**Background**

System integrators build driverless transport lines for warehouses and factories. They need a ready base vehicle: a slim driverless pallet stacker that takes their navigation equipment and software. It works indoors among people, on concrete, at 5 to 40 °C. We make 300 a year.

**Goals**

- Carry 1,200 kg at a load centre of 600 mm, and lift it 1,600 mm.
- Handle EN 13698-1 pallets from their 800 mm end: two openings 227 mm wide and 100 mm high, open to the floor.
- Laden, drive at 1.0 m/s or more on slopes up to 3 %, lift at 100 mm/s or more, and stop within 1 m on the level.
- Work an 8-hour shift on one charge, with 15 full lifts an hour and driving 40 % of the time.
- Last 200,000 lifts at full load.
- Let the buyer's navigation lidar (three M4 screws on a 78 mm circle) see over an 1,800 mm high load carried 100 mm off its lowest position.

**Constraints**

- Overall width: 1,000 mm at most. From fork heel to the front end: 650 mm at most.
- Turning radius: 1,450 mm at most.
- Height: 2,600 mm at most at any lift. With the forks down, the mast stays under 1,500 mm so that people can see past it.
- Mass: 800 kg at most, for mezzanine floors.
- Supply: 24 V, to suit the sites' chargers.
- Safety to ISO 3691-4, with hand gaps to ISO 3691-1.
- Battery, fuses and contactors must come out from the drive end, since the truck is often parked between racks.
- Works cost: €16,000 at most. Tooling: €50,000 at most in all.
- We are a plate-working and welding shop. Our plate, bar and tube stock is in inch sizes, and we have no moulding presses or foundry.

**Design reasoning**

**What the load asks for**

The payload weighs 11.8 kN and sits 600 mm behind the fork heel. The truck is planned at 700 kg. These two figures settle the layout.

**Where the wheels go**

1. *Legs under the forks.* A counterbalanced truck has at most 650 mm ahead of the heel. Even with all its weight at the very front it needs 1,200 × 600 / 650 = 1,108 kg, over the 800 kg limit. Legs outside the pallet make the truck over 800 + 2 × 126 = 1,052 mm wide, which is also too much. So each leg runs inside its fork and enters the pallet with it.

2. *Wheelbase 1,000 mm.* The load centre lies 929 mm behind the steering axis, 71 mm ahead of the load rollers, so the load's weight cannot tip the truck backwards. With the wheel turned 90° the truck pivots between the load rollers, and its front corner sweeps 1,294 mm.

3. *Leg section.* With the truck's own centre about 200 mm behind the steering axis, the rollers carry (1,200 × 929 + 700 × 200) / 1,000 = 1,255 kg, or 6.2 kN each. Each leg is a welded S355 box, 126 × 57 mm, with 16 mm cheeks and 13 mm webs. At the bulkhead it sees 6.2 kN × 822 mm / 59,500 mm³ = 86 MPa. Box tubes take the leg's moment sideways to the mast rails.

**Lifting high from a low mast**

4. *Two stages.* A single fixed mast must reach the carriage's upper rollers at full lift: 385 + 1,600 = 1,985 mm. The limit is 1,500 mm. An inner mast that rises 800 mm, with leaf chains doubling the travel, tops out at 1,341 mm when down.

5. *Two side rams.* One central ram would stand where the drive turns, or behind the bulkhead where the carriage and its cables run. Two rams in the body's rear corners add no length. With about 110 kg of carriage and 130 kg of inner mast they push (2 × 1,310 + 130) × 9.81 = 27 kN. On two 40 mm bores that is 10.7 MPa before friction, and the relief valve opens at 14 MPa. The 9 l/min pump lifts the forks at 2 × 150,000 / 2,513 = 119 mm/s.

6. *Rollers in channels.* The load's moment about the chains puts 11.8 kN × 633 / 315 / 2 = 11.9 kN on each carriage roller. The inner mast's rollers carry about 14.5 kN. Sealed 88.4 mm rollers run in channels with 16 mm walls, and acetal pads take the side thrust.

7. *Hand gap.* The lowered cross beam stops 50 mm above the outer rails and bulkhead.

**Forks 85 mm high that hide a leg**

8. Each fork is a folded S355 channel, 170 × 70 mm, of 8 mm plate. Alone it would see about 177 MPa at the heel. A bar 8 × 40 mm inside each flange raises the section modulus to about 35,000 mm³, so the stress is 5.9 kN × 600 / 35,000 = 101 MPa. The fork clears the leg by 6 mm on each side.

9. The heel weld decides the life. A 32 mm block backs the fork's top, and a rib and the roller plate stand in line with its flanges, so its pull hardly bends the carriage plate.

**A drive that turns in 159 mm**

10. *Upright motor.* The base guard leaves 159 mm ahead of the steering axis. Motor and brake together are 287 mm long; lying beside the wheel they would sweep far past that. They stand upright on a bought 30:1 spur and bevel gearbox.

11. *Traction.* With 2 % rolling resistance, a 3 % slope needs 0.05 × 1,900 × 9.81 = 932 N, or 107 Nm at the 230 mm wheel. The 1.5 kW motor gives 135 Nm at up to 1.2 m/s, though the brake keeps the top speed to 1.0 m/s.

12. *Sprung wheel.* Five wheels on a stiff frame would let the drive wheel lose the floor. The drive therefore floats ±10 mm on two rods, under springs of 84 N/mm pressed 20.8 mm: 3.5 kN. The bushes stand 254 mm apart, because tyre forces act well below them.

13. *Steering.* Even with a friction of 1 at the tyre's edge, about 4.2 kN × 37.5 mm = 158 Nm resists turning. A 400 W servo through 50:1 and a 5:1 toothed slewing ring is rated at 200 Nm. At the top of the float the springs press harder and about 220 Nm resists; the servo's peak of 400 Nm covers that.

14. *Brake.* The empty truck is estimated to tip at 0.31 g with its forks 300 mm up. A 7 Nm brake would give 7 × 30 / 0.115 = 1,826 N at the tyre, or 0.27 g, and a brake's torque varies too much for that. So it is sprung for 5 Nm, which gives 5 × 30 / 0.115 = 1,304 N or 0.19 g. From 1.2 m/s the laden truck would then need 1.05 m to stop. The top speed is therefore 1.0 m/s, from which it stops in 1,900 × 1.0² / (2 × 1,304) = 0.73 m.

**Energy, sight and safety**

15. *Battery.* Lifting takes 140 A for 13 s, so 15 lifts an hour average about 190 W. Driving adds 240 W and controls 190 W: 5.0 kWh a shift. A 24 V, 230 Ah lithium iron phosphate battery holds 5.5 kWh in 62 kg. Lead-acid of that capacity weighs some 200 kg, which breaks the mass limit.

16. *Sensor post.* The load's top travels at 85 + 100 + 1,800 = 1,985 mm. A tapered steel post puts the lidar's foot at 2,281 mm and its top at 2,321 mm, on a plate that three screws level.

17. *Safety devices.* Two corner scanners look along the sides and front, a safety edge runs round the bumper's front and sides, and three stop buttons are in reach. A safety controller holds the truck to 1.0 m/s, and to 0.3 m/s with the forks leading or raised over 300 mm.

18. *Cables.* Motor leads loop over the steering axis, where they only twist. Fork leads follow a drag chain, then a conduit in each fork. Head leads run inside the post. Hoses run down along the bulkhead to the rams' feet.

**Covers without moulds**

19. An injection mould for a front cover 780 mm wide and nearly 1 m high would cost more than the whole tooling budget. Cover, deck and console are vacuum-formed in 4 mm ABS, with 3° of draft and large radii.

**Making**

- Chassis, mast, carriage: laser-cut, sawn or flame-cut S355 in inch sizes, welded, then painted with roller tracks and seats masked.
- Panels, trays, post, head: laser-cut and folded mild steel.
- Stubs, pins, caps, load hubs: turned.
- Drive hub: ductile iron casting from outside, turned on its seats.
- Load tyres: polyurethane, moulded onto the hubs by a supplier.
- Bought: motors, gearbox, slewing ring, rams, power unit, rollers, casters, battery, sensors, controls.

**Assembly**

1. Weld and paint the frames; fit load rollers, casters and rams.
2. Slide the carriage into the inner mast from below, and lower both into the outer rails. Hang the chains.
3. Screw the plate with the two motor controllers to the bulkhead. Then build the drive on the bench and bring it in from the front. The cap bolts draw its springs down.
4. Fit switch panel, tray, battery, power unit and control rack from the front.
5. Fit scanners, bumper, post, deck, console and head.
6. Push the front cover onto two pins and drive two screws. For service it comes off first; the battery then slides out once its plugs are pulled, its strap slackened and its stop unscrewed.

**Check against the brief**

- 1,200 kg at 600 mm, 1,600 mm lift: travel met, 2 × 800 mm; fork and leg strength met, 101 and 86 MPa against a yield of 355. Ram buckling and sideways stability at full lift to be worked out, the latter also tested.
- Pallet entry: met; forks 85 mm high and 170 mm wide, in openings of 100 and 227 mm.
- Speed: met, 1.0 m/s on 3 % with 107 of 135 Nm. Lift speed: met, 119 mm/s against 100.
- Stop within 1 m: 0.73 m, plus the brake's closing time; to be tested with a brake at the low end of its torque. The maker must first state both, as only 0.27 m is left.
- Shift: 5.0 of 5.5 kWh when new; to be tested. Aged to the usual 80 %, the battery holds 4.4 kWh and falls short: it must be larger, or the buyer asked to replace it sooner.
- 200,000 lifts: to be tested; the heel weld is estimated at 380,000.
- Lidar over the load: met, 2,281 mm against 1,985 mm. With the forks high, the load blocks its view to the rear.
- Width 896 of 1,000 mm, heel to front 579 of 650 mm, turning radius 1,294 of 1,450 mm: met.
- Height 2,321 of 2,600 mm at any lift, lowered mast 1,341 of 1,500 mm: met.
- Mass: 700 of 800 kg planned; to be summed from the drawn pieces, then weighed.
- 24 V: met.
- 5 to 40 °C: not shown; the heat under the closed cover at 40 °C has to be calculated.
- ISO 3691-4: to be tested. The gap under the cross beam is drawn at 50 mm, the least allowed, with nothing for weld tolerances; bulkhead and outer rails must end lower.
- Service from the drive end: met for battery, fuses and contactors. The panel that carries the switchgear is itself screwed from the right side.
- Works cost and tooling: not costed; quotes are needed against €16,000 and €50,000. Vacuum forming, flat plate parts and bought drive units serve them.

Weak spots that stay open:

- The empty truck is estimated to tip at 0.31 g with its forks 300 mm up, against 0.19 g of braking. With its forks higher it can rock forward when the brake closes, so its speed is held to 0.3 m/s there; the rocking at full lift needs a sum, and is to be tested.
- The two motor controllers sit behind the drive unit and are hard to reach.
- At the bottom of the float the springs press with only 1.8 kN, so grip falls in a dip. Braking there needs a friction of 1.3 / (1.8 + 0.7) = 0.52; if the tyre gives less, the springs must be softer and pressed further.
- The mast tracks run at about nine tenths of their allowed contact pressure, on estimated masses; to be recalculated with the real ones.

design.py (build123d, millimetres) builds the pieces and their assembly, and ends with product, the parts list, where each made piece names the folder of its shop programs. Its other words: bodies: what moves as one, the first standing still; joins: how the copies of a body hold; joints: a tree, each at 0 in the pose drawn; stops: copies that meet at the end of a range; couples: gears, screws, belts and cables; rolls: how it runs on the floor; springs: their two ends; cables: drawn only; order: each copy with the way it comes from, and how far; show: about six seconds of the product at work; along: threaded on before the wire is fixed; carries: the load of its use; yearly: how many are made in a year; spec: the ratings, loads, sizes and flows of such a product; drives: what moves each axis; tools: tool points with their payload; unit: two parts of one bought reducer or screw; tolerances: datums, sizes and fits that matter, by piece. Part 1 of 5:

FILE: design.py
"""Slim driverless pallet stacker, 1.2 t, with a two-stage mast for 1600 of lift.

X runs across, Y toward the forks, Z up. The origin lies on the floor under the steering axis.
"""

import functools
import math

from build123d import *


# Stock and standards
T2, T3, T5, T6, T8, T10, T13, T16, T19, T32 = 2.28, 3.04, 4.76, 6.35, 7.94, 9.53, 12.7, 15.88, 19.05, 31.75
BEND_R = {T2: 2.5, T3: 4, T5: 6, T6: 8, T8: 18}
CLEAR = {3: 3.4, 4: 4.5, 5: 5.5, 6: 6.6, 8: 9, 10: 11, 12: 13.5}  # clearance holes, ISO 273 medium
PITCH = {3: 0.5, 4: 0.7, 5: 0.8, 6: 1, 8: 1.25, 10: 1.5, 12: 1.75}
PLAY = 0.03  # of a slip or sliding fit, off the shaft
SIDES = (1, -1)
UP, DOWN, FRONT, REAR, RIGHT, LEFT = (0, 0, 1), (0, 0, -1), (0, -1, 0), (0, 1, 0), (1, 0, 0), (-1, 0, 0)

# Front cover and deck
HALF_W = 390
SKIN, DRAFT, OPENING_R, SKIN_HOLE = 4, 3, 4, 8
COVER_Y, COVER_BACK, COVER_Z0, COVER_Z1 = -180, -30, 260, 1256
BOW_R, CORNER_R = 2400, 80
BAND_STEP, SHOULDER_Z0, SHOULDER_Z1, SHOULDER_R = 30, 1115, 1175, 24
RELIEF_DEPTH, RELIEF_Z, RELIEF_R, RELIEF_SLOPE, RELIEF_BLEND = 18, 428, 75, 46, 8
RELIEF_SIDE = [(208, 440), (244, 830), (252, 1220)]
COVER_FIX_X = 245
PIN_Z, PIN_LUG_Y, BLOCK_W, BLOCK_T, MAGNET_X, MAGNET_H = 285, -135, 50, 20, 16, 3
PIN_D, PIN_BORE, PIN_SINK_D, PIN_L, PIN_NOSE = 8, 8.5, 15, 34, 11
GRIP_Z, GRIP_H, GRIP_DEPTH = 305, 70, 20  # finger notches behind the cover's foot
DECK_Y, DECK_BACK, DECK_Z0, DECK_RIM_Z, DECK_Z, DECK_RUN = -155, 108, 1261, 1288, 1350, 68
DECK_SIDE_END, DECK_CUT = 35, 21  # the rear corners run in at this angle, a hand's gap from the ears of the cross beam
STANDOFF, LID_STANDOFF = 95, 80
DECK_POSTS = [(s * 270, y) for y in (-45, 40) for s in SIDES]
STOP_Y, STOP_Z, DECK_PLUG_Z, ANTENNA = -15, 1330, 1330, (215, 30)

# Console, post and head
CONSOLE_Z0, CONSOLE_Z1, CONSOLE_HALF, CONSOLE_TAPER, CONSOLE_R, CONSOLE_EDGE = 1351, 1688, 186, 1.2, 32, 15
KEYS_Y, KEYS_TOP, FACE_Y, FACE_Z, FACE_LEAN = -90, 1422, -74, 1448, 4
DISPLAY_Z, DISPLAY_W, DISPLAY_H, WINDOW_W, WINDOW_H = 1547, 200, 146, 172, 118
KEYS_Z, KEY_PITCH, KEY_HOLE, PORT_HOLE = 1389, 59, 22.5, 12.5  # 22 mm controls to IEC 60947-5-1, M12 sockets
PORT_Y, PORT_ZS, PENDANT_PORT_Z = -36, (1400, 1426, 1452), 1510
CONSOLE_BLOCK_X, CONSOLE_BLOCK_H, CONSOLE_WAY_Z = 120, 16, 1450
POST_Y, POST_DEPTH, POST_HALF0, POST_HALF1 = -5, 90, 86, 55
POST_MID, POST_HOLE = POST_Y + POST_DEPTH / 2, (172, 94)
HEAD_W, HEAD_D, HEAD_R, HEAD_Y, HEAD_Z0, HEAD_Z1 = 380, 220, 30, 5, 2180, 2278
DOME_Y, DOME_Z = 25, 2222
LAMP_DROP, LAMP_SPAN, FRONT_LAMP_Y, SIDE_LAMP, FRONT_TILT, SIDE_TILT = 52, 62, -55, (165, -10), 20, 55
LIDAR_Y, LEVEL_GAP, LEVEL_WASHER = 63, 3.4, 4

# Base
GUARD_Y, GUARD_Z0, GUARD_Z1, FACET = -165, 70, 255, 120
HOOD_HALF, HOOD_Y, HOOD_Z0, HOOD_Z1, CAMERA_Z = 122, -200, 72, 258, 162
HOOD_SCREWS = [(s * 160, z) for z in (108, 206) for s in SIDES]
SCANNER_TRAY_Z, SCANNER_ROOF_Z, SCANNER_PLUG_Z = 138, 243, 220
SCANNER_OUT, SCANNER_ASIDE = 71, 21  # from the middle of the guard's corner; the axis stands 5 outside the body, and sees straight back along mast and load
ROOF_OUT, TRAY_OUT = 112, 106  # the roof ends 11 inside the face of the safety edge, so that the edge is touched first
BUMPER_HALF, BUMPER_Y, BUMPER_BACK, BUMPER_R, BUMPER_H, EDGE_T = 420, -222, 145, 105, 35, 25
BUMPER_LUGS = [(200, -141), (366, 92)]

# Mast: heights hold with the forks down, and RISE is the inner mast's travel as drawn
STROKE, RISE = 800, 125
OVERRUN = 5  # of the rams, past the limit switch
INNER_Z0, BEAM_Z, BEAM_HALF = 30, 1309, 400
HAND_GAP = 50  # stays under the cross beam when it is down, to ISO 3691-1
MAST_Y, MAST_Z0, MAST_Z1 = 246, 15, BEAM_Z - HAND_GAP
RAIL_W, RAIL_D, RAIL_T, RAIL_STEP = 120.65, 47.625, T16, 54
RAIL_Y = MAST_Y - RAIL_W / 2
INNER_X, ROLLER_PLATE_X = HALF_W - RAIL_STEP, HALF_W - 2 * RAIL_STEP
SEAM = 4  # the outer rail's spacer stands in by a weld's leg all round
TIE_Z0, TIE_Z1 = 80, 180
MAST_ROLLER_ZS, CARRIAGE_ROLLER_ZS = (60, 430), (70, 385)
ROLLER_D, ROLLER_BORE, ROLLER_W, TREAD_W, STUB_SHOULDER, STUB_END = 88.4, 35, 24, 30, 6, 34
STUB_SPIGOT, STUB_SEAT, DRILL_POINT = 20, 7.5, 118
END_FLOAT = 1  # of each wheel in its welded fork, and of its pin
PAD_STEM, PAD_SOCKET, PAD_SHIM, BEAM_SINK_D, BEAM_SINK, SHEAVE_PIN_D, SHEAVE_GROOVE_D, SHEAVE_GROOVE_W = 19, 10, 1, 20, 13, 25, 55, 2.15
SHEAVE_X, SHEAVE_DROP, SHEAVE_W, SHEAVE_GAP, CHAIN_R, LUG_R = 243, 62, 40, 44, 50, 23
RAM_X, RAM_Y, RAM_D, RAM_BORE, ROD_D, RAM_FOOT, PISTON_H, PORT_Z = 357, 134, 50, 40, 30, 55, 40, 35
BRACKET_Z, BRACKET_W, BRACKET_D, BRACKET_H, BRACKET_PITCH = 1040, 76.2, 31.75, 50.8, 48

# Carriage and legs
HEEL_Y, FORK_X, FORK_W, FORK_H, FORK_Z, FORK_L, TIP_L = 329, 195, 170, 70, 85, 1150, 90
FORK_BAR_H, FORK_BAR_FULL, FORK_BAR_L, CONDUIT_D, CONDUIT_WALL, CONDUIT_END = 40, 250, 600, 7.938, 1.588, 1330
CONDUIT_X, CONDUIT_Z = FORK_X - FORK_W / 2 + T8 + CONDUIT_D / 2, FORK_Z - FORK_H + FORK_BAR_H + CONDUIT_D / 2
CARRIAGE_Y, CARRIAGE_HALF, CARRIAGE_Z1 = HEEL_Y - T16, 300, 620
CARRIAGE_FOOT, ROLLER_PLATE_Z1 = FORK_Z - FORK_H, BEAM_Z - SHEAVE_DROP - LUG_R - STROKE - OVERRUN - 5  # the rams end their stroke 5 before the carriage meets the lugs
RIB_X, RIB_FRONT, HEEL_BLOCK_Z, ANCHOR_Z, WIRE_Y = 107, MAST_Y - 28, 80, 185, 260
BEAM_OVER_FORK, LENS_H = 25, 12  # the heel sensor meets the boards of an EN 13698-1 pallet, on the floor and on the forks
SENSOR_SHELF_Z, JUNCTION_AT, JUNCTION_H, SENSOR_WAY = FORK_Z + BEAM_OVER_FORK + LENS_H, (-50, 280), 28, (35, 275)
LEG_W, CHEEK_T, WEB_T, LEG_Z0, LEG_Z1, LEG_END, LEG_HEEL_Y, LEG_WEB_END = 126, T16, T13, 15, 72, 1075, 104, 950
LEG_ROOM, REST_Z = 6, 76  # beside a leg in its fork, and the land that the fork comes down on, 2 over the tyre
HEEL_R, TUBE_D, TUBE_H, TUBE_R, KEY_WAY_D = 20, 63.5, 88.9, 10, 18
TUBE_LAND_Y, TUBE_LAND_Z, TUBE_LAND_R = 97, 95, 100  # above the caster's axle the cheek stands forward, as a land for the seams of the tubes
LEG_GAP, AXLE_GRIP = LEG_W - 2 * CHEEK_T, (LEG_W + END_FLOAT) / 2
AXLE_Y, AXLE_D, LOAD_ROLLER_D, LOAD_HUB_D, LOAD_ROLLER_W = 1000, 20, 74, 57, 90

# Chassis
WALL_BACK = RAIL_Y - T8
WALL_Y = WALL_BACK - T8
PANEL_Y = COVER_BACK + 2
CASTER_X, CASTER_D, CASTER_H, CASTER_TRAIL, CASTER_PLATE = 275, 125, 165, 35, 9
SHELF_Z = CASTER_H + T3
SHELF_TOP = SHELF_Z + T13
TOP_Z = DECK_Z - SKIN - STANDOFF
POST_Z0, POST_Z1 = TOP_Z + T8, HEAD_Z0 - T8
TRAY_Z, TRAY_HALF, LIP_H, APRON_H = 635, 350, 30, 35
SHELF_WAY, STOP_WAY, LAMP_WAY = (330, 92), (305, STOP_Y), (0, 32)  # cable holes
WAY_D, SMALL_WAY_D, LAMP_WAY_D, WASHER_T = 30, 20, 12, 1.6
TRAY_BOLTS, STAY_BOLTS, TRAY_WAY = [(335, -10), (335, 55)], [(338, 12), (338, 86)], (-324, -50)
PENDANT_AT, FAN, CHARGER_AT, ISOLATOR_AT, KNOB_D = (70, 950), (40, 520), (50, 380), (12, 830), 50
SIDE_SCREWS = [(45, 310), (45, 585)]
CLINCH_HOLE = 8.8  # for self-clinching nuts M6

# Drive unit, all of it
WHEEL_D, WHEEL_W, BAND_D, HUB_D, HUB_WEB, HUB_BOSS_R, HUB_BORE = 230, 75, 190, 180, (5, 19), 52, 45
HUB_FIT = (0, 0.04)  # limits of the tyre's seat, about k7; its grip alone carries drive and brake
AXLE_Z, LAY_X, SPUR_RATIO, BEVEL_RATIO, SPUR_Z = WHEEL_D / 2, 72, 5, 6, (244, 258)
GEARBOX_TOP, SLEW_H, SLEW_STEP, SLEW_RACE_D, SLEW_BORE, SLEW_SINK = 275, 30, 5, 224, 170, 12
INNER_PILOT, INNER_PILOT_PLAY, OUTER_PILOT, MOTOR_PILOT, PILOT_H = 176, 0.15, 228, 110, 3.5
MODULE, RING_TEETH, PINION_TEETH, BACKLASH, PINION_W = 2.5, 110, 22, 0.2, 26
PINION_BORE, KEY_W, KEY_L, KEY_SEAT, KEYWAY_TO = 20, 6, 20, 6.5, 12.8  # keys and keyways to DIN 6885
ENCODER_SHAFT_D, GEAR_KEY_W, GEAR_KEY_L, GEAR_KEY_SEAT, GEAR_KEYWAY_TO = 10, 3, 18, 3.2, 6.4
GEAR_HUB_D, GEAR_HUB_H, GEAR_H, GEAR_FLOAT, GEAR_WASHER_T = 28, 12, 22, 0.1, 1.25
MESH = MODULE * (RING_TEETH + PINION_TEETH) / 2
STEER_ANGLE, ENCODER_ANGLE, REDUCER_RATIO, REDUCER_H, REDUCER_PILOT, ENCODER_PILOT = 216, 324, 50, 100, 62, 36
MOTOR_H, BRAKE_H, BRAKE_GLAND = 237, 50, 235
FLOAT_Z = GEARBOX_TOP + SLEW_H + SLEW_STEP
FLOAT_TOP = FLOAT_Z + T19
PINION_Z, ENCODER_GEAR_Z = GEARBOX_TOP + 2, GEARBOX_TOP + 3
ENCODER_SHAFT_END = ENCODER_GEAR_Z - GEAR_FLOAT - FLOAT_TOP
GUIDE_X, GUIDE_D, FLOAT, SOCKET_H, SOCKET_FLOOR, FLANGE_T = 195, 25, 10, 16, 6, 6
CAP_T, CAP_SINK_D, CAP_SINK, CAP_FLOOR = 14, 20, 13, 7
SLEEVE_TUBE, SLEEVE_BORE, SLEEVE_D, SLEEVE_H, BUSH_D, BUSH_L, SEAT_SPIGOT, SEAT_GUIDE = 41.275, 28.575, 40, 290, 32, 30, 6, 12
SETTING_HOLE, ROD_WASHER_T, STAY_HOLE, STAY_WASHER_T = 16, 5, 10, 3  # each end of a guide rod can be set 2 any way
STAY_Z = TRAY_Z - T13 - T6
GUIDE_Z, GUIDE_TOP, CAP_Z, SLEEVE_Z = SHELF_TOP + SOCKET_FLOOR, STAY_Z - CAP_SINK - CAP_FLOOR, STAY_Z - CAP_T, SHELF_TOP + SOCKET_H + FLOAT
SLEEVE_TOP = SLEEVE_Z + SLEEVE_H
SPRING_D, SPRING_WIRE, SPRING_COILS, SPRING_Z, SPRING_FREE = 60, 9, 6, SLEEVE_TOP + FLANGE_T, 120

# Supply, hydraulics and controls, all of it
BATTERY_X, BATTERY_Y, BATTERY_W, BATTERY_D, BATTERY_H, STRAP_Y, FOAM_T, FOAM_GAP = -80, -18, 420, 214, 330, 33, 6, 4
BATTERY_Z, BATTERY_PLUG, CHARGE_PLUG, BATTERY_CAN = TRAY_Z + 2 * T5, (-168, -12), (-180, -92), (50, -50)
APRON_Y, STOP_SCREW_Z, STOP_W, SLIDE_W, SLIDE_L, SLIDE_SINK_D = BATTERY_Y - BATTERY_D / 2 - 1, TRAY_Z - 22, 380, 38.1, 190, 12.2
PUMP_X, PUMP_Z, PUMP_OFFSET, MANIFOLD_H, MOUNT_H, MOUNT_SPAN = 232, 960, 80, 70, 20, 152
PUMP_PLATE_Y = WALL_Y - MOUNT_H
HEAT_Z, HEAT_W, HEAT_H, UNIT_BASE = 510, 620, 220, 8
HEAT_Y = WALL_Y - T10
TRACTION_AT, STEERING_AT = (215, 510), (-232, 510)
SWITCH_Y, SWITCH_X0, SWITCH_Z0, SWITCH_Z1, SWITCH_BACK = -5, 245, 295, 605, 65
CONTACTORS_AT, FUSES_AT, STEERING_FUSE_AT, CONTROL_FUSE_AT = [(284, 565), (312, 345)], [(266, 452), (312, 452)], (335, 545), (360, 545)
RACK_Y, RACK_X0, RACK_X1, RACK_Z0, RACK_SCREW_Y, RACK_SCREW_XS = 92, -320, 125, 1005, 120, (-280, -90, 90)
DIN_AT, DIN_L, COMPUTER_AT, BOARD_AT, BEEPER_AT = (-210, 1172), 216, (0, 1160), (-215, 1058), (-70, 1048)
SAFETY_X, CONVERTER_X, RADIO_X = -256, -172, -129
BOARD_W, BOARD_H, BOARD_R, BOARD_T, BOARD_LIFT = 140, 80, 3, 1.6, 8
LIMIT_AT, LIMIT_SET, WIRE_ENCODER_Z = (0, TIE_Z1 + STROKE), 10, 44  # the tie's top edge trips the switch, which slides 10 each way
DRAG_D, DRAG_R, DRAG_GAP, BIGHT_Z, DRAG_FIXED_Z, DRAG_MOVING_Z, DRAG_END_L = 20, 60, 25, 170, 1030, 220, 44
DRAG_X, DRAG_Y, DRAG_AT = DRAG_R + DRAG_D / 2, RAIL_Y + T13 + T2 + DRAG_GAP / 2, (-DRAG_R, 1115)
DRAG_GUIDE_W, DRAG_LIP, DRAG_FLARE, DRAG_FOOT = 132, 20, 25, 44
POST_WAY, ETHERNET_AT = (156, 72, 10), (60, 63, 33)  # the window under the post lies over the computer's upper sockets


# ---------------------------------------------------------------- sketches and features used throughout
def seat(point, axis=UP, x_dir=None):
    """A place whose Z points along axis."""
    return Location(Plane(point, x_dir=x_dir, z_dir=axis))


def tan(degrees):
    return math.tan(math.radians(degrees))


def polar(radius, degrees):
    return radius * math.cos(math.radians(degrees)), radius * math.sin(math.radians(degrees))


def circle_of(diameter, count, start=0):
    return [polar(diameter / 2, start + 360 * k / count) for k in range(count)]


def grid(width, height, x=0, y=0):
    return [(x + s * width / 2, y + t * height / 2) for t in SIDES for s in SIDES]


def both(points):
    """Points on the right, each with its twin on the left."""
    return [(s * p[0], *p[1:]) for p in points for s in SIDES]


def symmetric(corners):
    """An outline from its right half."""
    return [*corners, *((-c[0], *c[1:]) for c in reversed(corners))]


def rounded(face, corners):
    """The face with each corner (x, y, radius) rounded."""
    for corner in corners:
        if len(corner) > 2 and corner[2]:
            face = face.fillet_2d(corner[2], [min(face.vertices(), key=lambda v: math.dist((v.X, v.Y), corner[:2]))])
    return face


def outline(corners):
    """A face through corners (x, y) or (x, y, radius)."""
    return rounded(Face(Wire.make_polygon([c[:2] for c in corners])), corners)


def strip(points, thickness, radius):
    """The section of a bent sheet: one face runs through points, and the metal lies to its left."""
    ways = [(Vector(b) - Vector(a)).normalized() for a, b in zip(points, points[1:])]
    right, left = [], []
    for point, before, after in zip(points, [ways[0], *ways], [*ways, ways[-1]]):
        turn = before.cross(after).Z
        other = Vector(point) + Vector(0, 0, 1).cross(before + after) * (thickness / (1 + before.dot(after)))
        radii = (0, 0) if abs(turn) < 1e-9 else (radius + thickness, radius) if turn > 0 else (radius, radius + thickness)
        right.append((*point, radii[0]))
        left.append((other.X, other.Y, radii[1]))
    return outline(right + left[::-1])


def holes(points, diameter):
    """Round holes in the open sketch."""
    with Locations(*points):
        Circle(diameter / 2, mode=Mode.SUBTRACT)


def windows(points, width, height, radius):
    """Rounded openings in the open sketch."""
    with Locations(*points):
        RectangleRounded(width, height, radius, mode=Mode.SUBTRACT)


def boss(diameter, z0, z1, points=((0, 0),), plane=Plane.XY, mode=Mode.ADD):
    """Round bosses on the open part, from z0 to z1 along the plane's normal."""
    with BuildSketch(plane.offset(z0)) as sketch:
        with Locations(*points):
            Circle(diameter / 2)
    extrude(sketch.sketch, amount=z1 - z0, mode=mode)


def bore(diameter, z0, z1, points=((0, 0),), plane=Plane.XY):
    boss(diameter, z0, z1, points, plane, Mode.SUBTRACT)


def pad(width, height, z0, z1, points=((0, 0),), radius=0, plane=Plane.XY, mode=Mode.ADD):
    """Rectangular pads on the open part, from z0 to z1 along the plane's normal."""
    with BuildSketch(plane.offset(z0)) as sketch:
        with Locations(*points):
            RectangleRounded(width, height, radius) if radius else Rectangle(width, height)
    extrude(sketch.sketch, amount=z1 - z0, mode=mode)


def pocket(width, height, z0, z1, points=((0, 0),), radius=0, plane=Plane.XY):
    pad(width, height, z0, z1, points, radius, plane, Mode.SUBTRACT)


def turned(corners, mode=Mode.ADD, plane=Plane.XY):
    """Revolves the half section (radius, z) about the plane's normal, on the open part."""
    with BuildSketch(Plane(plane.origin, x_dir=plane.x_dir, z_dir=-plane.y_dir)) as sketch:
        add(outline(corners))
    revolve(sketch.sketch, Axis(plane.origin, plane.z_dir), mode=mode)


def moved(points, by):
    return [(x + by[0], y + by[1]) for x, y in points]


def flat(place, points):
    """Where the points of a turned or shifted place lie, seen from above."""
    return [tuple((place * Pos(*p)).position)[:2] for p in points]


def across(y, x=0, z=0):
    """A place that faces the front: its X is the product's X, its Y the product's Z."""
    return seat((x, y, z), FRONT, RIGHT)


def along(x, y=0, z=0):
    """A place that faces right: its X is the product's Y, its Y the product's Z."""
    return seat((x, y, z), RIGHT, REAR)


def on_bow(x, z, front):
    """A place on the bowed front, its Z pointing out."""
    out = Vector(x / BOW_R, -math.sqrt(1 - (x / BOW_R) ** 2), 0)
    return seat(Vector(0, front + BOW_R, z) + out * BOW_R, out, UP)


def console_corners(y, inset=0):
    """The right half of the console's section at y."""
    lean = inset + (POST_Y - y) * tan(DRAFT)
    half, z0, z1 = CONSOLE_HALF - lean, CONSOLE_Z0 + lean, CONSOLE_Z1 - lean
    return [(half, z0), (half - (z1 - z0) * tan(CONSOLE_TAPER), z1)]


def on_console_side(side, z):
    x, z0 = console_corners(PORT_Y)[0]
    return seat((side * (x - (z - z0) * tan(CONSOLE_TAPER)), PORT_Y, z), (side, -tan(DRAFT), tan(CONSOLE_TAPER)))


def gear_outline(teeth):
    """Involute teeth of 20 degrees, the first one on X."""
    pitch = MODULE * teeth / 2
    base, tip, root = pitch * math.cos(math.radians(20)), pitch + MODULE, pitch - 1.25 * MODULE
    involute = lambda r: math.degrees(math.tan(a := math.acos(min(base / r, 1))) - a)
    half = lambda r: math.degrees((math.pi * MODULE - BACKLASH) / 4 / pitch) + involute(pitch) - involute(r)
    start = max(base, root)
    radii, edges = (start, (start + tip) / 2, tip), []
    for k in range(teeth):
        at, after = 360 * k / teeth, 360 * (k + 1) / teeth
        rising, falling = [polar(r, at - half(r)) for r in radii], [polar(r, at + half(r)) for r in radii[::-1]]
        gap = [falling[2], polar(root, at + half(root)), polar(root, after - half(root)), polar(start, after - half(start))]
        edges += [Edge.make_three_point_arc(*rising), Edge.make_line(rising[2], falling[0]), Edge.make_three_point_arc(*falling)]
        edges += [Edge.make_line(a, b) for a, b in zip(gap, gap[1:]) if math.dist(a, b) > 1e-6]
    return Face(Wire(edges))


# ---------------------------------------------------------------- hole patterns that two pieces share
DISPLAY_HOLES = grid(186, 132)
CONSOLE_BACK_HOLES = grid(70, 240, 0, 1520)
POST_FOOT_HOLES, POST_CAP_HOLES = grid(210, 64, 0, POST_MID), grid(136, 56, 0, POST_MID)
HEAD_POSTS = grid(340, 160, 0, HEAD_Y)
BRACKET_HOLES, LIDAR_HOLES, LIDAR_PLATE_HOLES = both([(14, 0)]), circle_of(78, 3, 90), both([(56, 0)]) + [(0, -56)]
SCANNER_HOLES, CAMERA_HOLES, CAMERA_PLUG_X = both([(26, 0)]), both([(60, 0)]), 85
CASTER_HOLES = grid(80, 60)
SIDE_HOLES, FAN_HOLES = grid(104, 70), grid(71.5, 71.5)  # 80 mm fan
ANCHOR_Y = {"chassis": MAST_Y - CHAIN_R, "carriage": MAST_Y + CHAIN_R}
CHAIN_BRACKET_HOLES = both([(SHEAVE_X + s * BRACKET_PITCH / 2, BRACKET_Z + BRACKET_H / 2) for s in SIDES])
SENSOR_HOLES, WIRE_ENCODER_HOLES = both([(11, 0)]), both([(24, 0)])
TIP_SENSOR_Y, HEEL_SENSOR_Y = TIP_L - 24, CARRIAGE_Y - 14
DRAG_END_HOLES, DRAG_GUIDE_HOLES, DRAG_FOOT_HOLES = [(0, 12), (0, DRAG_END_L - 10)], both([(25, BIGHT_Z - 20)]), [(12 - DRAG_FOOT, z) for z in (11, DRAG_END_L - 11)]
DRAG_TAPS = moved(DRAG_FOOT_HOLES, (-DRAG_X, DRAG_FIXED_Z))
CAP_HOLES = [(0, s * 24) for s in SIDES]
WHEEL_HOLES, OUTER_RING_HOLES, INNER_RING_HOLES = circle_of(80, 5, 90), circle_of(246, 8, 22.5), circle_of(196, 8, 22.5)
MOTOR_HOLES, BRAKE_HOLES = circle_of(148, 4, 45), circle_of(108, 3, 90)
REDUCER_HOLES, SERVO_HOLES, ENCODER_HOLES = circle_of(100, 4, 45), circle_of(70, 4, 45), circle_of(70, 3)
STRAP_HOLES = both([(BATTERY_W / 2 + 20, 0)])
MOUNT_HOLES, MANIFOLD_HOLES = grid(MOUNT_SPAN, 94, PUMP_X, PUMP_Z + 104), both([(41, MANIFOLD_H / 2)])
HEAT_HOLES = grid(HEAT_W - 20, HEAT_H - 20, 0, HEAT_Z)
TRACTION_HOLES, STEERING_HOLES, CONTACTOR_HOLES = grid(124, 164), grid(90, 134), both([(30, 0)])
FUSE_HOLES, BRANCH_FUSE_HOLES, ISOLATOR_HOLES = [(0, 47), (0, -47)], [(0, 31), (0, -31)], grid(56, 56)
JUNCTION_HOLES, SLIDE_HOLES = [(0, 34), (0, -34)], [(0, 70), (0, -70)]
SLIDES_AT, STOP_HOLES = moved(both([(160, 0)]), (BATTERY_X, BATTERY_Y)), [(BATTERY_X + x, STOP_SCREW_Z) for x in (-165, 0, 165)]
DIN_HOLES, COMPUTER_HOLES, BEEPER_HOLES = both([(DIN_L / 2 - 8, 0)]), grid(186, 80), both([(28, 0)])
BOARD_HOLES = grid(BOARD_W - 10, BOARD_H - 10) + [(0, s * (BOARD_H / 2 - 5)) for s in SIDES]
BOARD_PLUGS = {"supply": (-48, 30), "CAN": (-22, 30), "lift stop": (36, 30), "lowering stop": (52, 30), **{name: (x, -30) for name, x in (("lamps", -54), ("left signal", -40), ("right signal", -26), ("fan", -12), ("pump", 14), ("valve", 32), ("beeper", 50))}}
HEAT_TAPS = moved(TRACTION_HOLES, TRACTION_AT) + moved(STEERING_HOLES, STEERING_AT)
SWITCH_TAPS = [point for pattern, places in ((CONTACTOR_HOLES, CONTACTORS_AT), (FUSE_HOLES, FUSES_AT), (BRANCH_FUSE_HOLES, (STEERING_FUSE_AT, CONTROL_FUSE_AT))) for at in places for point in moved(pattern, at)]
RACK_TAPS = moved(COMPUTER_HOLES, COMPUTER_AT) + moved(BEEPER_HOLES, BEEPER_AT)

# ---------------------------------------------------------------- seats on slanted and curved faces
COVER_SEATS = [on_bow(s * COVER_FIX_X, TOP_Z - T13 / 2, COVER_Y + BAND_STEP) for s in SIDES]
DECK_RISE = DECK_Z - DECK_RIM_Z
STOP_SEATS = [seat((s * (HALF_W - (STOP_Z - DECK_RIM_Z) * DECK_RUN / DECK_RISE), STOP_Y, STOP_Z), (s * DECK_RISE, 0, DECK_RUN), REAR) for s in SIDES]
DECK_PLUG_SEAT = seat((0, DECK_Y + (DECK_PLUG_Z - DECK_RIM_Z) * DECK_RUN / DECK_RISE, DECK_PLUG_Z), (0, -DECK_RISE, DECK_RUN), RIGHT)
DISPLAY_SEAT = seat((0, FACE_Y + (DISPLAY_Z - FACE_Z) * tan(FACE_LEAN), DISPLAY_Z), (0, -1, tan(FACE_LEAN)), RIGHT)
KEY_SEATS = [across(KEYS_Y, (k - 2.5) * KEY_PITCH, KEYS_Z) for k in range(6)]
PORT_SEATS = [*(on_console_side(1, z) for z in PORT_ZS), on_console_side(-1, PENDANT_PORT_Z)]
FACETS = [Pos(s * (HALF_W - FACET / 2), GUARD_Y + FACET / 2) * Rot(Z=180 + s * 45) for s in SIDES]  # Y points out of the corner
EDGE_SEATS = [seat((x, y, GUARD_Z0 - 22), way) for x, y, way in [(-200, BUMPER_Y, REAR), (200, BUMPER_Y, REAR), (BUMPER_HALF, 60, LEFT), (-BUMPER_HALF, 60, RIGHT)]]
LAMP_SEATS = [Pos(0, FRONT_LAMP_Y, HEAD_Z0), *(Pos(s * SIDE_LAMP[0], SIDE_LAMP[1], HEAD_Z0) * Rot(Z=s * 90) for s in SIDES)]
DOME_SEATS = [seat((s * HEAD_W / 2, DOME_Y, DOME_Z), (s, 0, 0), REAR) for s in SIDES]
ETHERNET_SOCKET = seat(ETHERNET_AT, REAR)
STEER_SEAT, ENCODER_SEAT = (Rot(Z=angle) * Pos(MESH, 0) for angle in (STEER_ANGLE, ENCODER_ANGLE))


# ---------------------------------------------------------------- skin
def body_plan(front, back, inset=0, half=HALF_W, draft=DRAFT):
    """The body's bowed front and round corners, seen from above."""
    radius, centre = BOW_R - inset, front + BOW_R
    side = lambda y: half - inset - (COVER_BACK - y) * tan(draft)
    tip = centre - math.sqrt(radius**2 - side(front + 30) ** 2)
    right, left = (side(tip), tip), (-side(tip), tip)
    rim = Wire.make_polygon([right, (side(back), back), (-side(back), back), left], close=False)
    face = Face(Wire([Edge.make_three_point_arc(left, (0, front + inset), right), *rim.edges()]))
    return rounded(face, [(*right, CORNER_R - inset), (*left, CORNER_R - inset)])


def relief_outline(inset):
    """The U of the cover's relief, seen from the front."""
    right = [(x - inset, z + inset * (k == 0)) for k, (x, z) in enumerate(RELIEF_SIDE)]
    left = [(-x, z) for x, z in right]
    foot = Edge.make_three_point_arc(left[0], (0, RELIEF_Z + inset), right[0])
    face = Face(Wire([foot, Edge.make_three_point_arc(*right), Edge.make_line(right[2], left[2]), Edge.make_three_point_arc(*left[::-1])]))
    return rounded(face, [(*right[0], RELIEF_R - inset), (*left[0], RELIEF_R - inset)])


@functools.cache
def cover_body(inset=0, past=20):
    """The front cover as a solid, running past its trim lines; with an inset, the room in it."""
    back, z0, z1 = COVER_BACK + past + inset, COVER_Z0 - past - inset, COVER_Z1 + past + inset
    drop = inset * math.tan(math.atan(BAND_STEP / (SHOULDER_Z1 - SHOULDER_Z0)) / 2)
    levels = [(z0, 0), (SHOULDER_Z0 - drop, 0), (SHOULDER_Z1 - drop, BAND_STEP), (z1, BAND_STEP)]
    flank = lambda y: (y - COVER_Y) * tan(RELIEF_SLOPE) - inset / math.cos(math.radians(RELIEF_SLOPE))
    with BuildPart() as relief:
        loft([Plane.XZ.offset(-y) * relief_outline(flank(y)) for y in (COVER_Y - 5, COVER_Y + 40)], ruled=True)
        extrude(Pos(Z=z0) * body_plan(COVER_Y + RELIEF_DEPTH, back, inset), amount=z1 - z0, dir=UP, mode=Mode.SUBTRACT)
        floor = min((f for f in relief.faces() if f.geom_type == GeomType.CYLINDER), key=lambda f: abs(f.radius - BOW_R + inset))
        fillet([e for e in floor.edges() if e.center().Z < RELIEF_SIDE[-1][1] - 1], RELIEF_BLEND + inset)
    with BuildPart() as body:
        loft([Pos(Z=z) * body_plan(COVER_Y + step, back, inset) for z, step in levels], ruled=True)
        add(relief.part, mode=Mode.SUBTRACT)
        face = max((f for f in body.faces() if f.center().Y < COVER_Y + BAND_STEP and f.bounding_box().min.Z < z0 + 1), key=lambda f: f.area)
        fillet([e for e in face.edges() if abs(e.center().X) < RELIEF_SIDE[-1][0] and RELIEF_Z - 1 < e.center().Z < SHOULDER_Z0 - 20], RELIEF_BLEND - inset)
        fillet([e for e in body.edges() if e.bounding_box().size.Z < 0.1 and abs(e.center().Z - SHOULDER_Z1) < 2 and e.center().Y < back - 1], SHOULDER_R + inset)
    return body.part


def make_front_cover():
    with BuildPart() as cover:
        add(cover_body())
        pad(2 * BOW_R, 2 * (COVER_BACK - COVER_Y), COVER_Z0, COVER_Z1, [(0, COVER_Y)], mode=Mode.INTERSECT)
        add(cover_body(SKIN), mode=Mode.SUBTRACT)
        for place in COVER_SEATS:
            bore(SKIN_HOLE, -2 * SKIN, SKIN, plane=Plane(place))
    return cover.part


def deck_back(z, inset):
    """At z, all that lies in front of the deck's drafted back and its slanted corners."""
    lean, past = inset + (z - DECK_Z0) * tan(DRAFT), 20
    start, end = DECK_SIDE_END - lean / math.cos(math.radians(DECK_CUT)), DECK_BACK - lean
    return Pos(Z=z) * outline(symmetric([(HALF_W + past, DECK_Y - past), (HALF_W + past, start - past * tan(DECK_CUT)), (HALF_W - (end - start) / tan(DECK_CUT), end, 60 - lean)]))


@functools.cache
def deck_body(inset=0, past=0):
    """The deck as a solid: a rim, a slope on three sides and a flat top."""
    slope = math.atan2(DECK_Z - DECK_RIM_Z, DECK_RUN)
    knee, z0 = DECK_RIM_Z - inset * math.tan((math.pi / 2 - slope) / 2), DECK_Z0 - past
    levels = [(z0, inset - (DECK_RIM_Z - z0) * tan(DRAFT)), (knee, inset), (DECK_Z - inset, DECK_RUN + inset * math.tan(slope / 2))]
    level = lambda edge, z: edge.bounding_box().size.Z < 0.1 and abs(edge.center().Z - z) < 0.1
    with BuildPart() as body:
        loft([Pos(Z=z) * body_plan(DECK_Y, WALL_Y, run, draft=0) for z, run in levels], ruled=True)
        fillet([e for e in body.edges() if level(e, knee) and e.center().Y < WALL_Y - 1], 12 - inset)
        loft([deck_back(z, inset) for z in (z0 - 1, DECK_Z + 1)], ruled=True, mode=Mode.INTERSECT)
        corners = [e for e in body.edges() if e.bounding_box().min.Y > DECK_SIDE_END - 10 and abs(e.center().X) > HALF_W - DECK_RUN - 5 and not level(e, z0)]
        fillet([e for e in body.edges() if level(e, DECK_Z - inset) or e in corners], 10 - inset)
    return body.part


def make_deck():
    with BuildPart() as deck:
        add(deck_body())
        add(deck_body(SKIN, 5), mode=Mode.SUBTRACT)
        pocket(*POST_HOLE, DECK_Z - 2 * SKIN, DECK_Z, [(0, POST_MID)], radius=OPENING_R)
        bore(SKIN_HOLE, DECK_Z - 2 * SKIN, DECK_Z, DECK_POSTS)
        bore(PORT_HOLE, DECK_Z - 2 * SKIN, DECK_Z, [ANTENNA])
        for place in (*STOP_SEATS, DECK_PLUG_SEAT):
            bore(KEY_HOLE, -2 * SKIN, SKIN, plane=Plane(place))
    return deck.part


@functools.cache
def console_body(inset=0, past=0):
    """The console as a solid: a key band, a step and a leaning display face, drafted toward the front."""
    back, front = POST_Y + past, KEYS_Y - 10
    top = (FACE_Y + (CONSOLE_Z1 + 20 - FACE_Z) * tan(FACE_LEAN), CONSOLE_Z1 + 20)
    profile = [(KEYS_Y, CONSOLE_Z0 - 20), (KEYS_Y, KEYS_TOP), (FACE_Y, FACE_Z), top]
    with BuildPart() as body:
        loft([Plane.XZ.offset(-y) * outline(symmetric(console_corners(y, inset))) for y in (back, front)], ruled=True)
        fillet([e for e in body.edges() if e.bounding_box().size.Y > 50], CONSOLE_R - inset)
        with BuildSketch(Plane.YZ):
            add(outline([(front - 1, profile[0][1]), profile[0], (*profile[1], 25), (*profile[2], 25), top, (front - 1, top[1])]))
            if inset:
                offset(amount=inset, kind=Kind.INTERSECTION)
        extrude(amount=HALF_W, both=True, mode=Mode.SUBTRACT)
        fillet([e for e in body.edges() if e.bounding_box().max.Y < top[0] + inset and e.bounding_box().size.X > 100 and e.center().Z > CONSOLE_Z1 - 20], CONSOLE_EDGE - inset)
    return body.part


def make_console():
    with BuildPart() as console:
        add(console_body(past=-0.5))
        add(console_body(SKIN, 5), mode=Mode.SUBTRACT)
        pocket(WINDOW_W, WINDOW_H, -2 * SKIN, SKIN, radius=OPENING_R, plane=Plane(DISPLAY_SEAT))
        bore(CLEAR[3], -2 * SKIN, SKIN, DISPLAY_HOLES, Plane(DISPLAY_SEAT))
        for place in KEY_SEATS:
            bore(KEY_HOLE, -2 * SKIN, SKIN, plane=Plane(place))
        for place in PORT_SEATS:
            bore(PORT_HOLE, -2 * SKIN, SKIN, plane=Plane(place))
    return console.part


def make_cover_block():
    """Glued behind the cover's foot; it slides onto a pin, and two magnets hold it on the pin's lug."""
    with BuildPart() as block:
        with BuildSketch():
            with Locations((0, PIN_LUG_Y)):
                Rectangle(BLOCK_W, 40, align=(Align.CENTER, Align.MAX))
            with Locations((-COVER_FIX_X, COVER_Y + BOW_R)):
                Circle(BOW_R - SKIN, mode=Mode.INTERSECT)
        extrude(amount=BLOCK_T)
        back = Plane.XZ.offset(-PIN_LUG_Y)
        with Locations(seat((0, PIN_LUG_Y, BLOCK_T / 2), REAR)):
            CounterSinkHole(PIN_BORE / 2, PIN_SINK_D / 2, counter_sink_angle=90, depth=PIN_L - T13 + 1.7)
        bore(10.2, 0, MAGNET_H, both([(MAGNET_X, BLOCK_T / 2)]), back)
    return block.part


def make_console_block():
    """Glued inside the console's top and bottom; a screw from behind draws it to the back plate."""
    length = 30
    with BuildPart() as block:
        with BuildSketch():
            add(outline([(0, 0), (length, length * tan(DRAFT)), (length, CONSOLE_BLOCK_H), (0, CONSOLE_BLOCK_H)]))
        extrude(amount=BLOCK_T)
        bore(3.2, 0, 18, [(CONSOLE_BLOCK_H / 2, BLOCK_T / 2)], Plane.YZ)
    return block.part


# ---------------------------------------------------------------- chassis weldment
def make_bulkhead():
    """The wall between body and mast."""
    with BuildPart() as wall:
        with BuildSketch():
            add(outline(symmetric([(HALF_W, MAST_Z0, 8), (HALF_W, MAST_Z1, 8)])))
            with Locations(*both([(FORK_X, LEG_Z0)])):
                Rectangle(LEG_W + 1, 2 * (LEG_Z1 - LEG_Z0), mode=Mode.SUBTRACT)
            holes([DRAG_AT], WAY_D)
            holes([(0, WIRE_ENCODER_Z)], 16)
            holes(moved(WIRE_ENCODER_HOLES, (0, WIRE_ENCODER_Z)), CLEAR[5])
            holes(CHAIN_BRACKET_HOLES, CLEAR[12])
            with Locations(LIMIT_AT):
                SlotCenterToCenter(2 * LIMIT_SET, PORT_HOLE, rotation=90, mode=Mode.SUBTRACT)
            holes(MOUNT_HOLES, 8)
            holes(HEAT_HOLES + DRAG_TAPS, 6)
        extrude(amount=T8)
    return wall.part


def rail(length, roller_heights=()):  # a hot-rolled mast section, drawn without its root radii
    """A mast channel with its back on X. The roller stubs' seats are blind, so that the thrust pads' track inside stays whole."""
    seat_r = STUB_SPIGOT / 2
    with BuildPart() as channel:
        with BuildSketch():
            Rectangle(RAIL_W, RAIL_D, align=(Align.CENTER, Align.MIN))
            with Locations((0, RAIL_T)):
                Rectangle(RAIL_W - 2 * RAIL_T, RAIL_D, align=(Align.CENTER, Align.MIN), mode=Mode.SUBTRACT)
        extrude(amount=length)
        for z in roller_heights:
            turned([(0, 0), (seat_r, 0), (seat_r, STUB_SEAT), (0, STUB_SEAT + seat_r / tan(DRILL_POINT / 2))], Mode.SUBTRACT, Plane((0, 0, z), z_dir=REAR))
    return channel.part


def make_outer_rail():
    return rail(MAST_Z1 - MAST_Z0)


def make_rail_spacer():
    """Stands the outer rail off the bulkhead, so that the inner mast passes. It is welded all round, first to the rail and then to the wall."""
    with BuildPart() as bar:
        pad(RAIL_D - 2 * SEAM, MAST_Z1 - MAST_Z0 - 2 * SEAM, 0, T8, radius=3)
    return bar.part


def make_leg_cheek():
    """One side of a support leg; its heel rises in front of the bulkhead, and a land beside the roller carries the lowered fork."""
    with BuildPart() as cheek:
        with BuildSketch():
            add(outline([(LEG_HEEL_Y, LEG_Z0, HEEL_R), (LEG_END, LEG_Z0, 5), (LEG_END, LEG_Z1 - 16, 5), (LEG_END - 45, REST_Z, 20), (LEG_WEB_END + 20, REST_Z, 10), (LEG_WEB_END + 5, LEG_Z1, 10),
                         (WALL_Y, LEG_Z1), (WALL_Y, SHELF_Z), (TUBE_LAND_Y, SHELF_Z), (TUBE_LAND_Y, TUBE_LAND_Z, TUBE_LAND_R), (LEG_HEEL_Y, CASTER_D / 2, TUBE_LAND_R)]))
            holes([(AXLE_Y, LOAD_ROLLER_D / 2)], AXLE_D)
        extrude(amount=CHEEK_T)
    return cheek.part


def make_leg_web():
    """One above and one below close a leg to a box."""
    with BuildPart() as web:
        pad(LEG_GAP, LEG_WEB_END - LEG_HEEL_Y - HEEL_R, 0, WEB_T, radius=3)
    return web.part


def torque_tube(x0, x1):
    """On the open part: a box section along X, which takes a leg's moment out to the side of the mast."""
    with BuildSketch(Plane.YZ.offset(x0)) as section:
        RectangleRounded(TUBE_D, TUBE_H, TUBE_R)
        RectangleRounded(TUBE_D - 2 * T8, TUBE_H - 2 * T8, TUBE_R - T8, mode=Mode.SUBTRACT)
    extrude(section.sketch, amount=x1 - x0)


def make_heel_tube():
    with BuildPart() as tube:
        torque_tube(-LEG_GAP / 2, LEG_GAP / 2)
    return tube.part


def make_side_tube():
    """The cylinder's screw goes up through it."""
    with BuildPart() as tube:
        torque_tube(FORK_X + LEG_W / 2, HALF_W - T6)
        bore(KEY_WAY_D, -TUBE_H / 2, TUBE_H / 2, [(RAM_X, RAM_Y - WALL_Y + TUBE_D / 2)])
    return tube.part


def make_leg_nose():
    with BuildPart() as nose:
        pad(T19, BRACKET_D, 0, LEG_GAP)
    return nose.part


def guard_corners(inset=0):
    """The right half of the base guard's outline, from its front."""
    cut = FACET - inset * (2 - math.sqrt(2))
    return [(HALF_W - inset - cut, GUARD_Y + inset), (HALF_W - inset, GUARD_Y + inset + cut), (HALF_W - inset, WALL_Y)]


def make_base_guard():
    corners = guard_corners()
    with BuildPart() as guard:
        with BuildSketch(Plane.XY.offset(GUARD_Z0)):
            add(strip([*((-x, y) for x, y in corners[::-1]), *corners], T6, BEND_R[T6]))
        extrude(amount=GUARD_Z1 - GUARD_Z0)
        front = Plane.XZ.offset(-GUARD_Y)
        bore(6, -T6, 0, HOOD_SCREWS, front)
        bore(CLEAR[4], -T6, 0, moved(CAMERA_HOLES, (0, CAMERA_Z)), front)
        bore(16, -T6, 0, [(CAMERA_PLUG_X, CAMERA_Z)], front)
        for s, facet in zip(SIDES, FACETS):
            bore(20, 0, T6, plane=Plane(facet * across(0, -s * SCANNER_ASIDE, SCANNER_PLUG_Z)))
    return guard.part


def make_caster_shelf():
    """Carries a caster, a guide rod and a cylinder."""
    front, side, rear = guard_corners(T6)
    inner, heel = GUIDE_X - 35, FORK_X - LEG_W / 2 - 8
    with BuildPart() as shelf:
        with BuildSketch():
            add(outline([(inner, front[1]), (*front, 12), (*side, 12), rear, (heel, WALL_Y), (heel, LEG_HEEL_Y - 5, 10), (inner, LEG_HEEL_Y - 45, 20)]))
            holes(moved(CASTER_HOLES, (CASTER_X, 0)), 10)
            holes([(GUIDE_X, 0)], SETTING_HOLE)
            holes([(RAM_X, RAM_Y)], CLEAR[10])
            holes([SHELF_WAY], SMALL_WAY_D)
        extrude(amount=T13)
    return shelf.part


def make_pin_lug():
    with BuildPart() as lug:
        with BuildSketch():
            add(outline(symmetric([(BLOCK_W / 2, SHELF_TOP), (BLOCK_W / 2, PIN_Z + 15, 10)])))
            holes([(0, PIN_Z)], 7.97)  # for the cover's pin, pressed in
        extrude(amount=T13)
    return lug.part


def make_cover_pin():
    """Its tapered nose finds the cover from 3 aside."""
    shank = PIN_D / 2
    with BuildPart() as pin:
        turned([(0, 0), (shank - 0.6, 0), (shank, 0.6), (shank, PIN_L - PIN_NOSE), (1, PIN_L), (0, PIN_L)])
    return pin.part


def make_bumper_lug():
    with BuildPart() as lug:
        with BuildSketch():
            RectangleRounded(26, 2 * (BUMPER_LUGS[0][1] - GUARD_Y - T6), 3)
            holes([(0, 0)], 8)
        extrude(amount=T13)
    return lug.part


def scanner_plate(out, screws=()):
    """The pointed plate that shields a corner scanner; X runs toward the truck's side, and the flank toward the front is hollow."""
    with BuildPart() as plate:
        with BuildSketch():
            add(outline([(-78, 0), (78, 0), (68, out - 30, 20), (40, out, 20), (-20, out, 12), (-46, 50, 60)]))
            if screws:
                holes(screws, CLEAR[5])
        extrude(amount=T5)
    return plate.part


def make_scanner_roof():
    return scanner_plate(ROOF_OUT, moved(SCANNER_HOLES, (SCANNER_ASIDE, SCANNER_OUT)))


def make_scanner_tray():
    return scanner_plate(TRAY_OUT)

def panel_outline():
    """Fingers reach the cover's edge through the notch."""
    low, high, deep = GRIP_Z - GRIP_H / 2, GRIP_Z + GRIP_H / 2, PANEL_Y + GRIP_DEPTH
    return outline([(PANEL_Y, GUARD_Z1), (WALL_Y, GUARD_Z1), (WALL_Y, COVER_Z1), (PANEL_Y, COVER_Z1), (PANEL_Y, high, 4), (deep, high, 12), (deep, low, 12), (PANEL_Y, low, 4)])


def make_side_panel():
    with BuildPart() as panel:
        with BuildSketch():
            add(panel_outline())
            holes(SIDE_SCREWS, CLEAR[6])
        extrude(amount=T5)
    return panel.part


def make_service_panel():
    """The left side: it carries the pendant's holder, the isolator, the fan and the charging plate."""
    with BuildPart() as panel:
        with BuildSketch():
            add(panel_outline())
            holes([*moved(SIDE_HOLES, PENDANT_AT), *moved(SIDE_HOLES, CHARGER_AT), *moved(FAN_HOLES, FAN)], 4)
            holes([CHARGER_AT], WAY_D)
            holes([ISOLATOR_AT], KNOB_D + 1)
            holes(moved(ISOLATOR_HOLES, ISOLATOR_AT), 5)
            with Locations(FAN), GridLocations(0, 12, 1, 5):
                SlotOverall(60, 6, mode=Mode.SUBTRACT)
        extrude(amount=T5)
    return panel.part


def make_ledge():
    """Carries the battery tray and a guide stay, and steadies a cylinder."""
    inner, outer = HEAT_W / 2 + 8, HALF_W - T5
    with BuildPart() as ledge:
        with BuildSketch():
            add(outline([(inner, PANEL_Y + 3, 8), (outer, PANEL_Y + 3), (outer, WALL_Y), (inner, WALL_Y)]))
            holes([(RAM_X, RAM_Y)], RAM_D + 0.8)
            with Locations((outer, RAM_Y)):
                Rectangle(30, 32, mode=Mode.SUBTRACT)
            holes(TRAY_BOLTS + STAY_BOLTS, 8)
        extrude(amount=T13)
    return ledge.part


def make_top_plate():
    """Ties the side panels, and carries post, deck and rack. Two lands on its edge take the cover's screws."""
    side, notch = HALF_W - T5, RAM_D / 2 + 7
    land = [tuple((COVER_SEATS[0] * Pos(0, s * 10, -SKIN)).position)[:2] for s in SIDES]
    near, far = sorted(land)
    with BuildPart() as plate:
        with BuildSketch():
            add(outline(symmetric([(near[0] - 15, near[1] + 3), near, far, (far[0] + 70, far[1] + 16, 40), (side - 8, PANEL_Y - 32, 40), (side - 8, PANEL_Y), (side, PANEL_Y),
                                   (side, RAM_Y - notch), (RAM_X - notch, RAM_Y - notch, 10), (RAM_X - notch, WALL_Y)])))
            windows([(0, POST_MID)], *POST_WAY)
            windows(both([(190, -5)]), 110, 170, 20)
            windows([(0, -78)], 220, 60, 20)
            holes(both([STOP_WAY]), WAY_D)
            holes(POST_FOOT_HOLES, 8)
            holes(DECK_POSTS, 6)
            holes([(x, RACK_SCREW_Y) for x in RACK_SCREW_XS], CLEAR[4])
        extrude(amount=T13)
        for place in COVER_SEATS:
            bore(6, -SKIN - 16, 0, plane=Plane(Pos(Z=T13 - TOP_Z) * place))
    return plate.part


# ---------------------------------------------------------------- inner mast and chain drive
def make_inner_rail():
    return rail(BEAM_Z - INNER_Z0, [z - INNER_Z0 for z in MAST_ROLLER_ZS])


def make_mast_tie():
    with BuildPart() as tie:
        pad(2 * (INNER_X - RAIL_D), TIE_Z1 - TIE_Z0, 0, T13, radius=3)
        bore(6, 0, T13, moved(DRAG_GUIDE_HOLES, (0, -(TIE_Z0 + TIE_Z1) / 2)))
    return tie.part


def make_cross_beam():
    """The rams push on its ears, and the sheaves hang under it."""
    ear = RAM_Y - 22
    with BuildPart() as beam:
        with BuildSketch():
            add(outline(symmetric([(RAM_X - 75, RAIL_Y - 4, 25), (RAM_X - 32, ear, 10), (BEAM_HALF, ear, 10), (BEAM_HALF, RAIL_Y + RAIL_W, 10)])))
        extrude(amount=T32)
        with Locations(*both([(RAM_X, RAM_Y, T32)])):
            CounterBoreHole(CLEAR[12] / 2, BEAM_SINK_D / 2, BEAM_SINK)
    return beam.part


def make_sheave_lug():
    with BuildPart() as lug:
        with BuildSketch():
            add(outline(symmetric([(LUG_R, -LUG_R, 14), (LUG_R, SHEAVE_DROP)])))
            holes([(0, 0)], SHEAVE_PIN_D)
        extrude(amount=T13)
    return lug.part


def make_roller_stub():
    """Welded into a rail or roller plate; it carries a mast roller and its thrust pad."""
    spigot, foot, journal, end = STUB_SPIGOT / 2 - 0.1, 0.5 - STUB_SEAT, ROLLER_BORE / 2 + 0.008, STUB_END
    with BuildPart() as stub:
        turned([(0, foot), (spigot - 1, foot), (spigot, foot + 1), (spigot, 0), (22, 0), (22, STUB_SHOULDER), (journal, STUB_SHOULDER),
                (journal, end - 0.5), (journal - 0.5, end), (0, end)])
        clip_groove(ROLLER_BORE, STUB_SHOULDER + ROLLER_W)
        bore(PAD_STEM, end - PAD_SOCKET, end)
    return stub.part


def make_thrust_pad():
    """Takes the mast's side thrust on the web of the rail, which keeps it in its socket; shims under it set the play."""
    high, stem = RAIL_STEP - RAIL_T - STUB_END - PAD_SHIM - 0.3, PAD_STEM / 2 + 0.04
    with BuildPart() as thrust:
        turned([(0, -8), (stem - 0.5, -8), (stem, -7.5), (stem, 0), (15, 0), (15, high - 0.8), (14.2, high), (0, high)])
    return thrust.part


def make_sheave():
    """For BL444 leaf chain, on two 6205 bearings."""
    half, tread, flange, seat_r = SHEAVE_W / 2, CHAIN_R - 6, CHAIN_R + 4, 25.99
    with BuildPart() as sheave:
        turned([(22.5, -half), (flange - 2, -half), (flange, 2 - half), (flange, -13), (tread, -13), (tread, 13), (flange, 13), (flange, half - 2), (flange - 2, half),
                (seat_r + 0.5, half), (seat_r, half - 0.5), (seat_r, -15), (22.5, -15)])
        bore(SHEAVE_GROOVE_D, 15, 15 + SHEAVE_GROOVE_W)  # groove for DIN 472 52 x 2
    return sheave.part


def make_sheave_pin():
    grip, shank = SHEAVE_GAP + 2 * T13 + END_FLOAT, (SHEAVE_PIN_D - PLAY) / 2
    with BuildPart() as pin:
        turned([(0, -4), (15.5, -4), (16, -3.5), (16, 0), (shank, 0), (shank, grip + 4), (shank - 1, grip + 5), (0, grip + 5)])
        clip_groove(SHEAVE_PIN_D, grip)
    return pin.part


def spacer(shaft, outside, length):
    with BuildPart() as ring:
        boss(outside, 0, length)
        bore(shaft + 0.5, 0, length)
    return ring.part


def make_sheave_spacer():
    return spacer(SHEAVE_PIN_D, 31, (SHEAVE_GAP - END_FLOAT) / 2 - 15)


def make_chain_bracket():
    """Anchors a chain on the bulkhead."""
    with BuildPart() as bracket:
        pad(BRACKET_D, BRACKET_H, -BRACKET_W / 2, BRACKET_W / 2, plane=Plane.YZ)
        bore(CLEAR[12], -BRACKET_H / 2, BRACKET_H / 2, [(0, ANCHOR_Y["chassis"] - WALL_BACK - BRACKET_D / 2)])
        bore(12, -BRACKET_D / 2, BRACKET_D / 2, both([(BRACKET_PITCH / 2, 0)]), Plane.XZ)
    return bracket.part


def make_drag_bracket():
    """Holds the drag chain's fixed end. It is screwed to the bulkhead once the inner mast is in."""
    with BuildPart() as bracket:
        with BuildSketch():
            add(strip([(-DRAG_FOOT, WALL_BACK), (0, WALL_BACK), (0, DRAG_Y + DRAG_GAP / 2)], T5, BEND_R[T5]))
        extrude(amount=DRAG_END_L)
        bore(CLEAR[6], -T5, 0, DRAG_FOOT_HOLES, Plane.XZ.offset(-WALL_BACK))
        bore(4, -T5, 0, moved(DRAG_END_HOLES, (DRAG_Y, 0)), Plane.YZ)
    return bracket.part
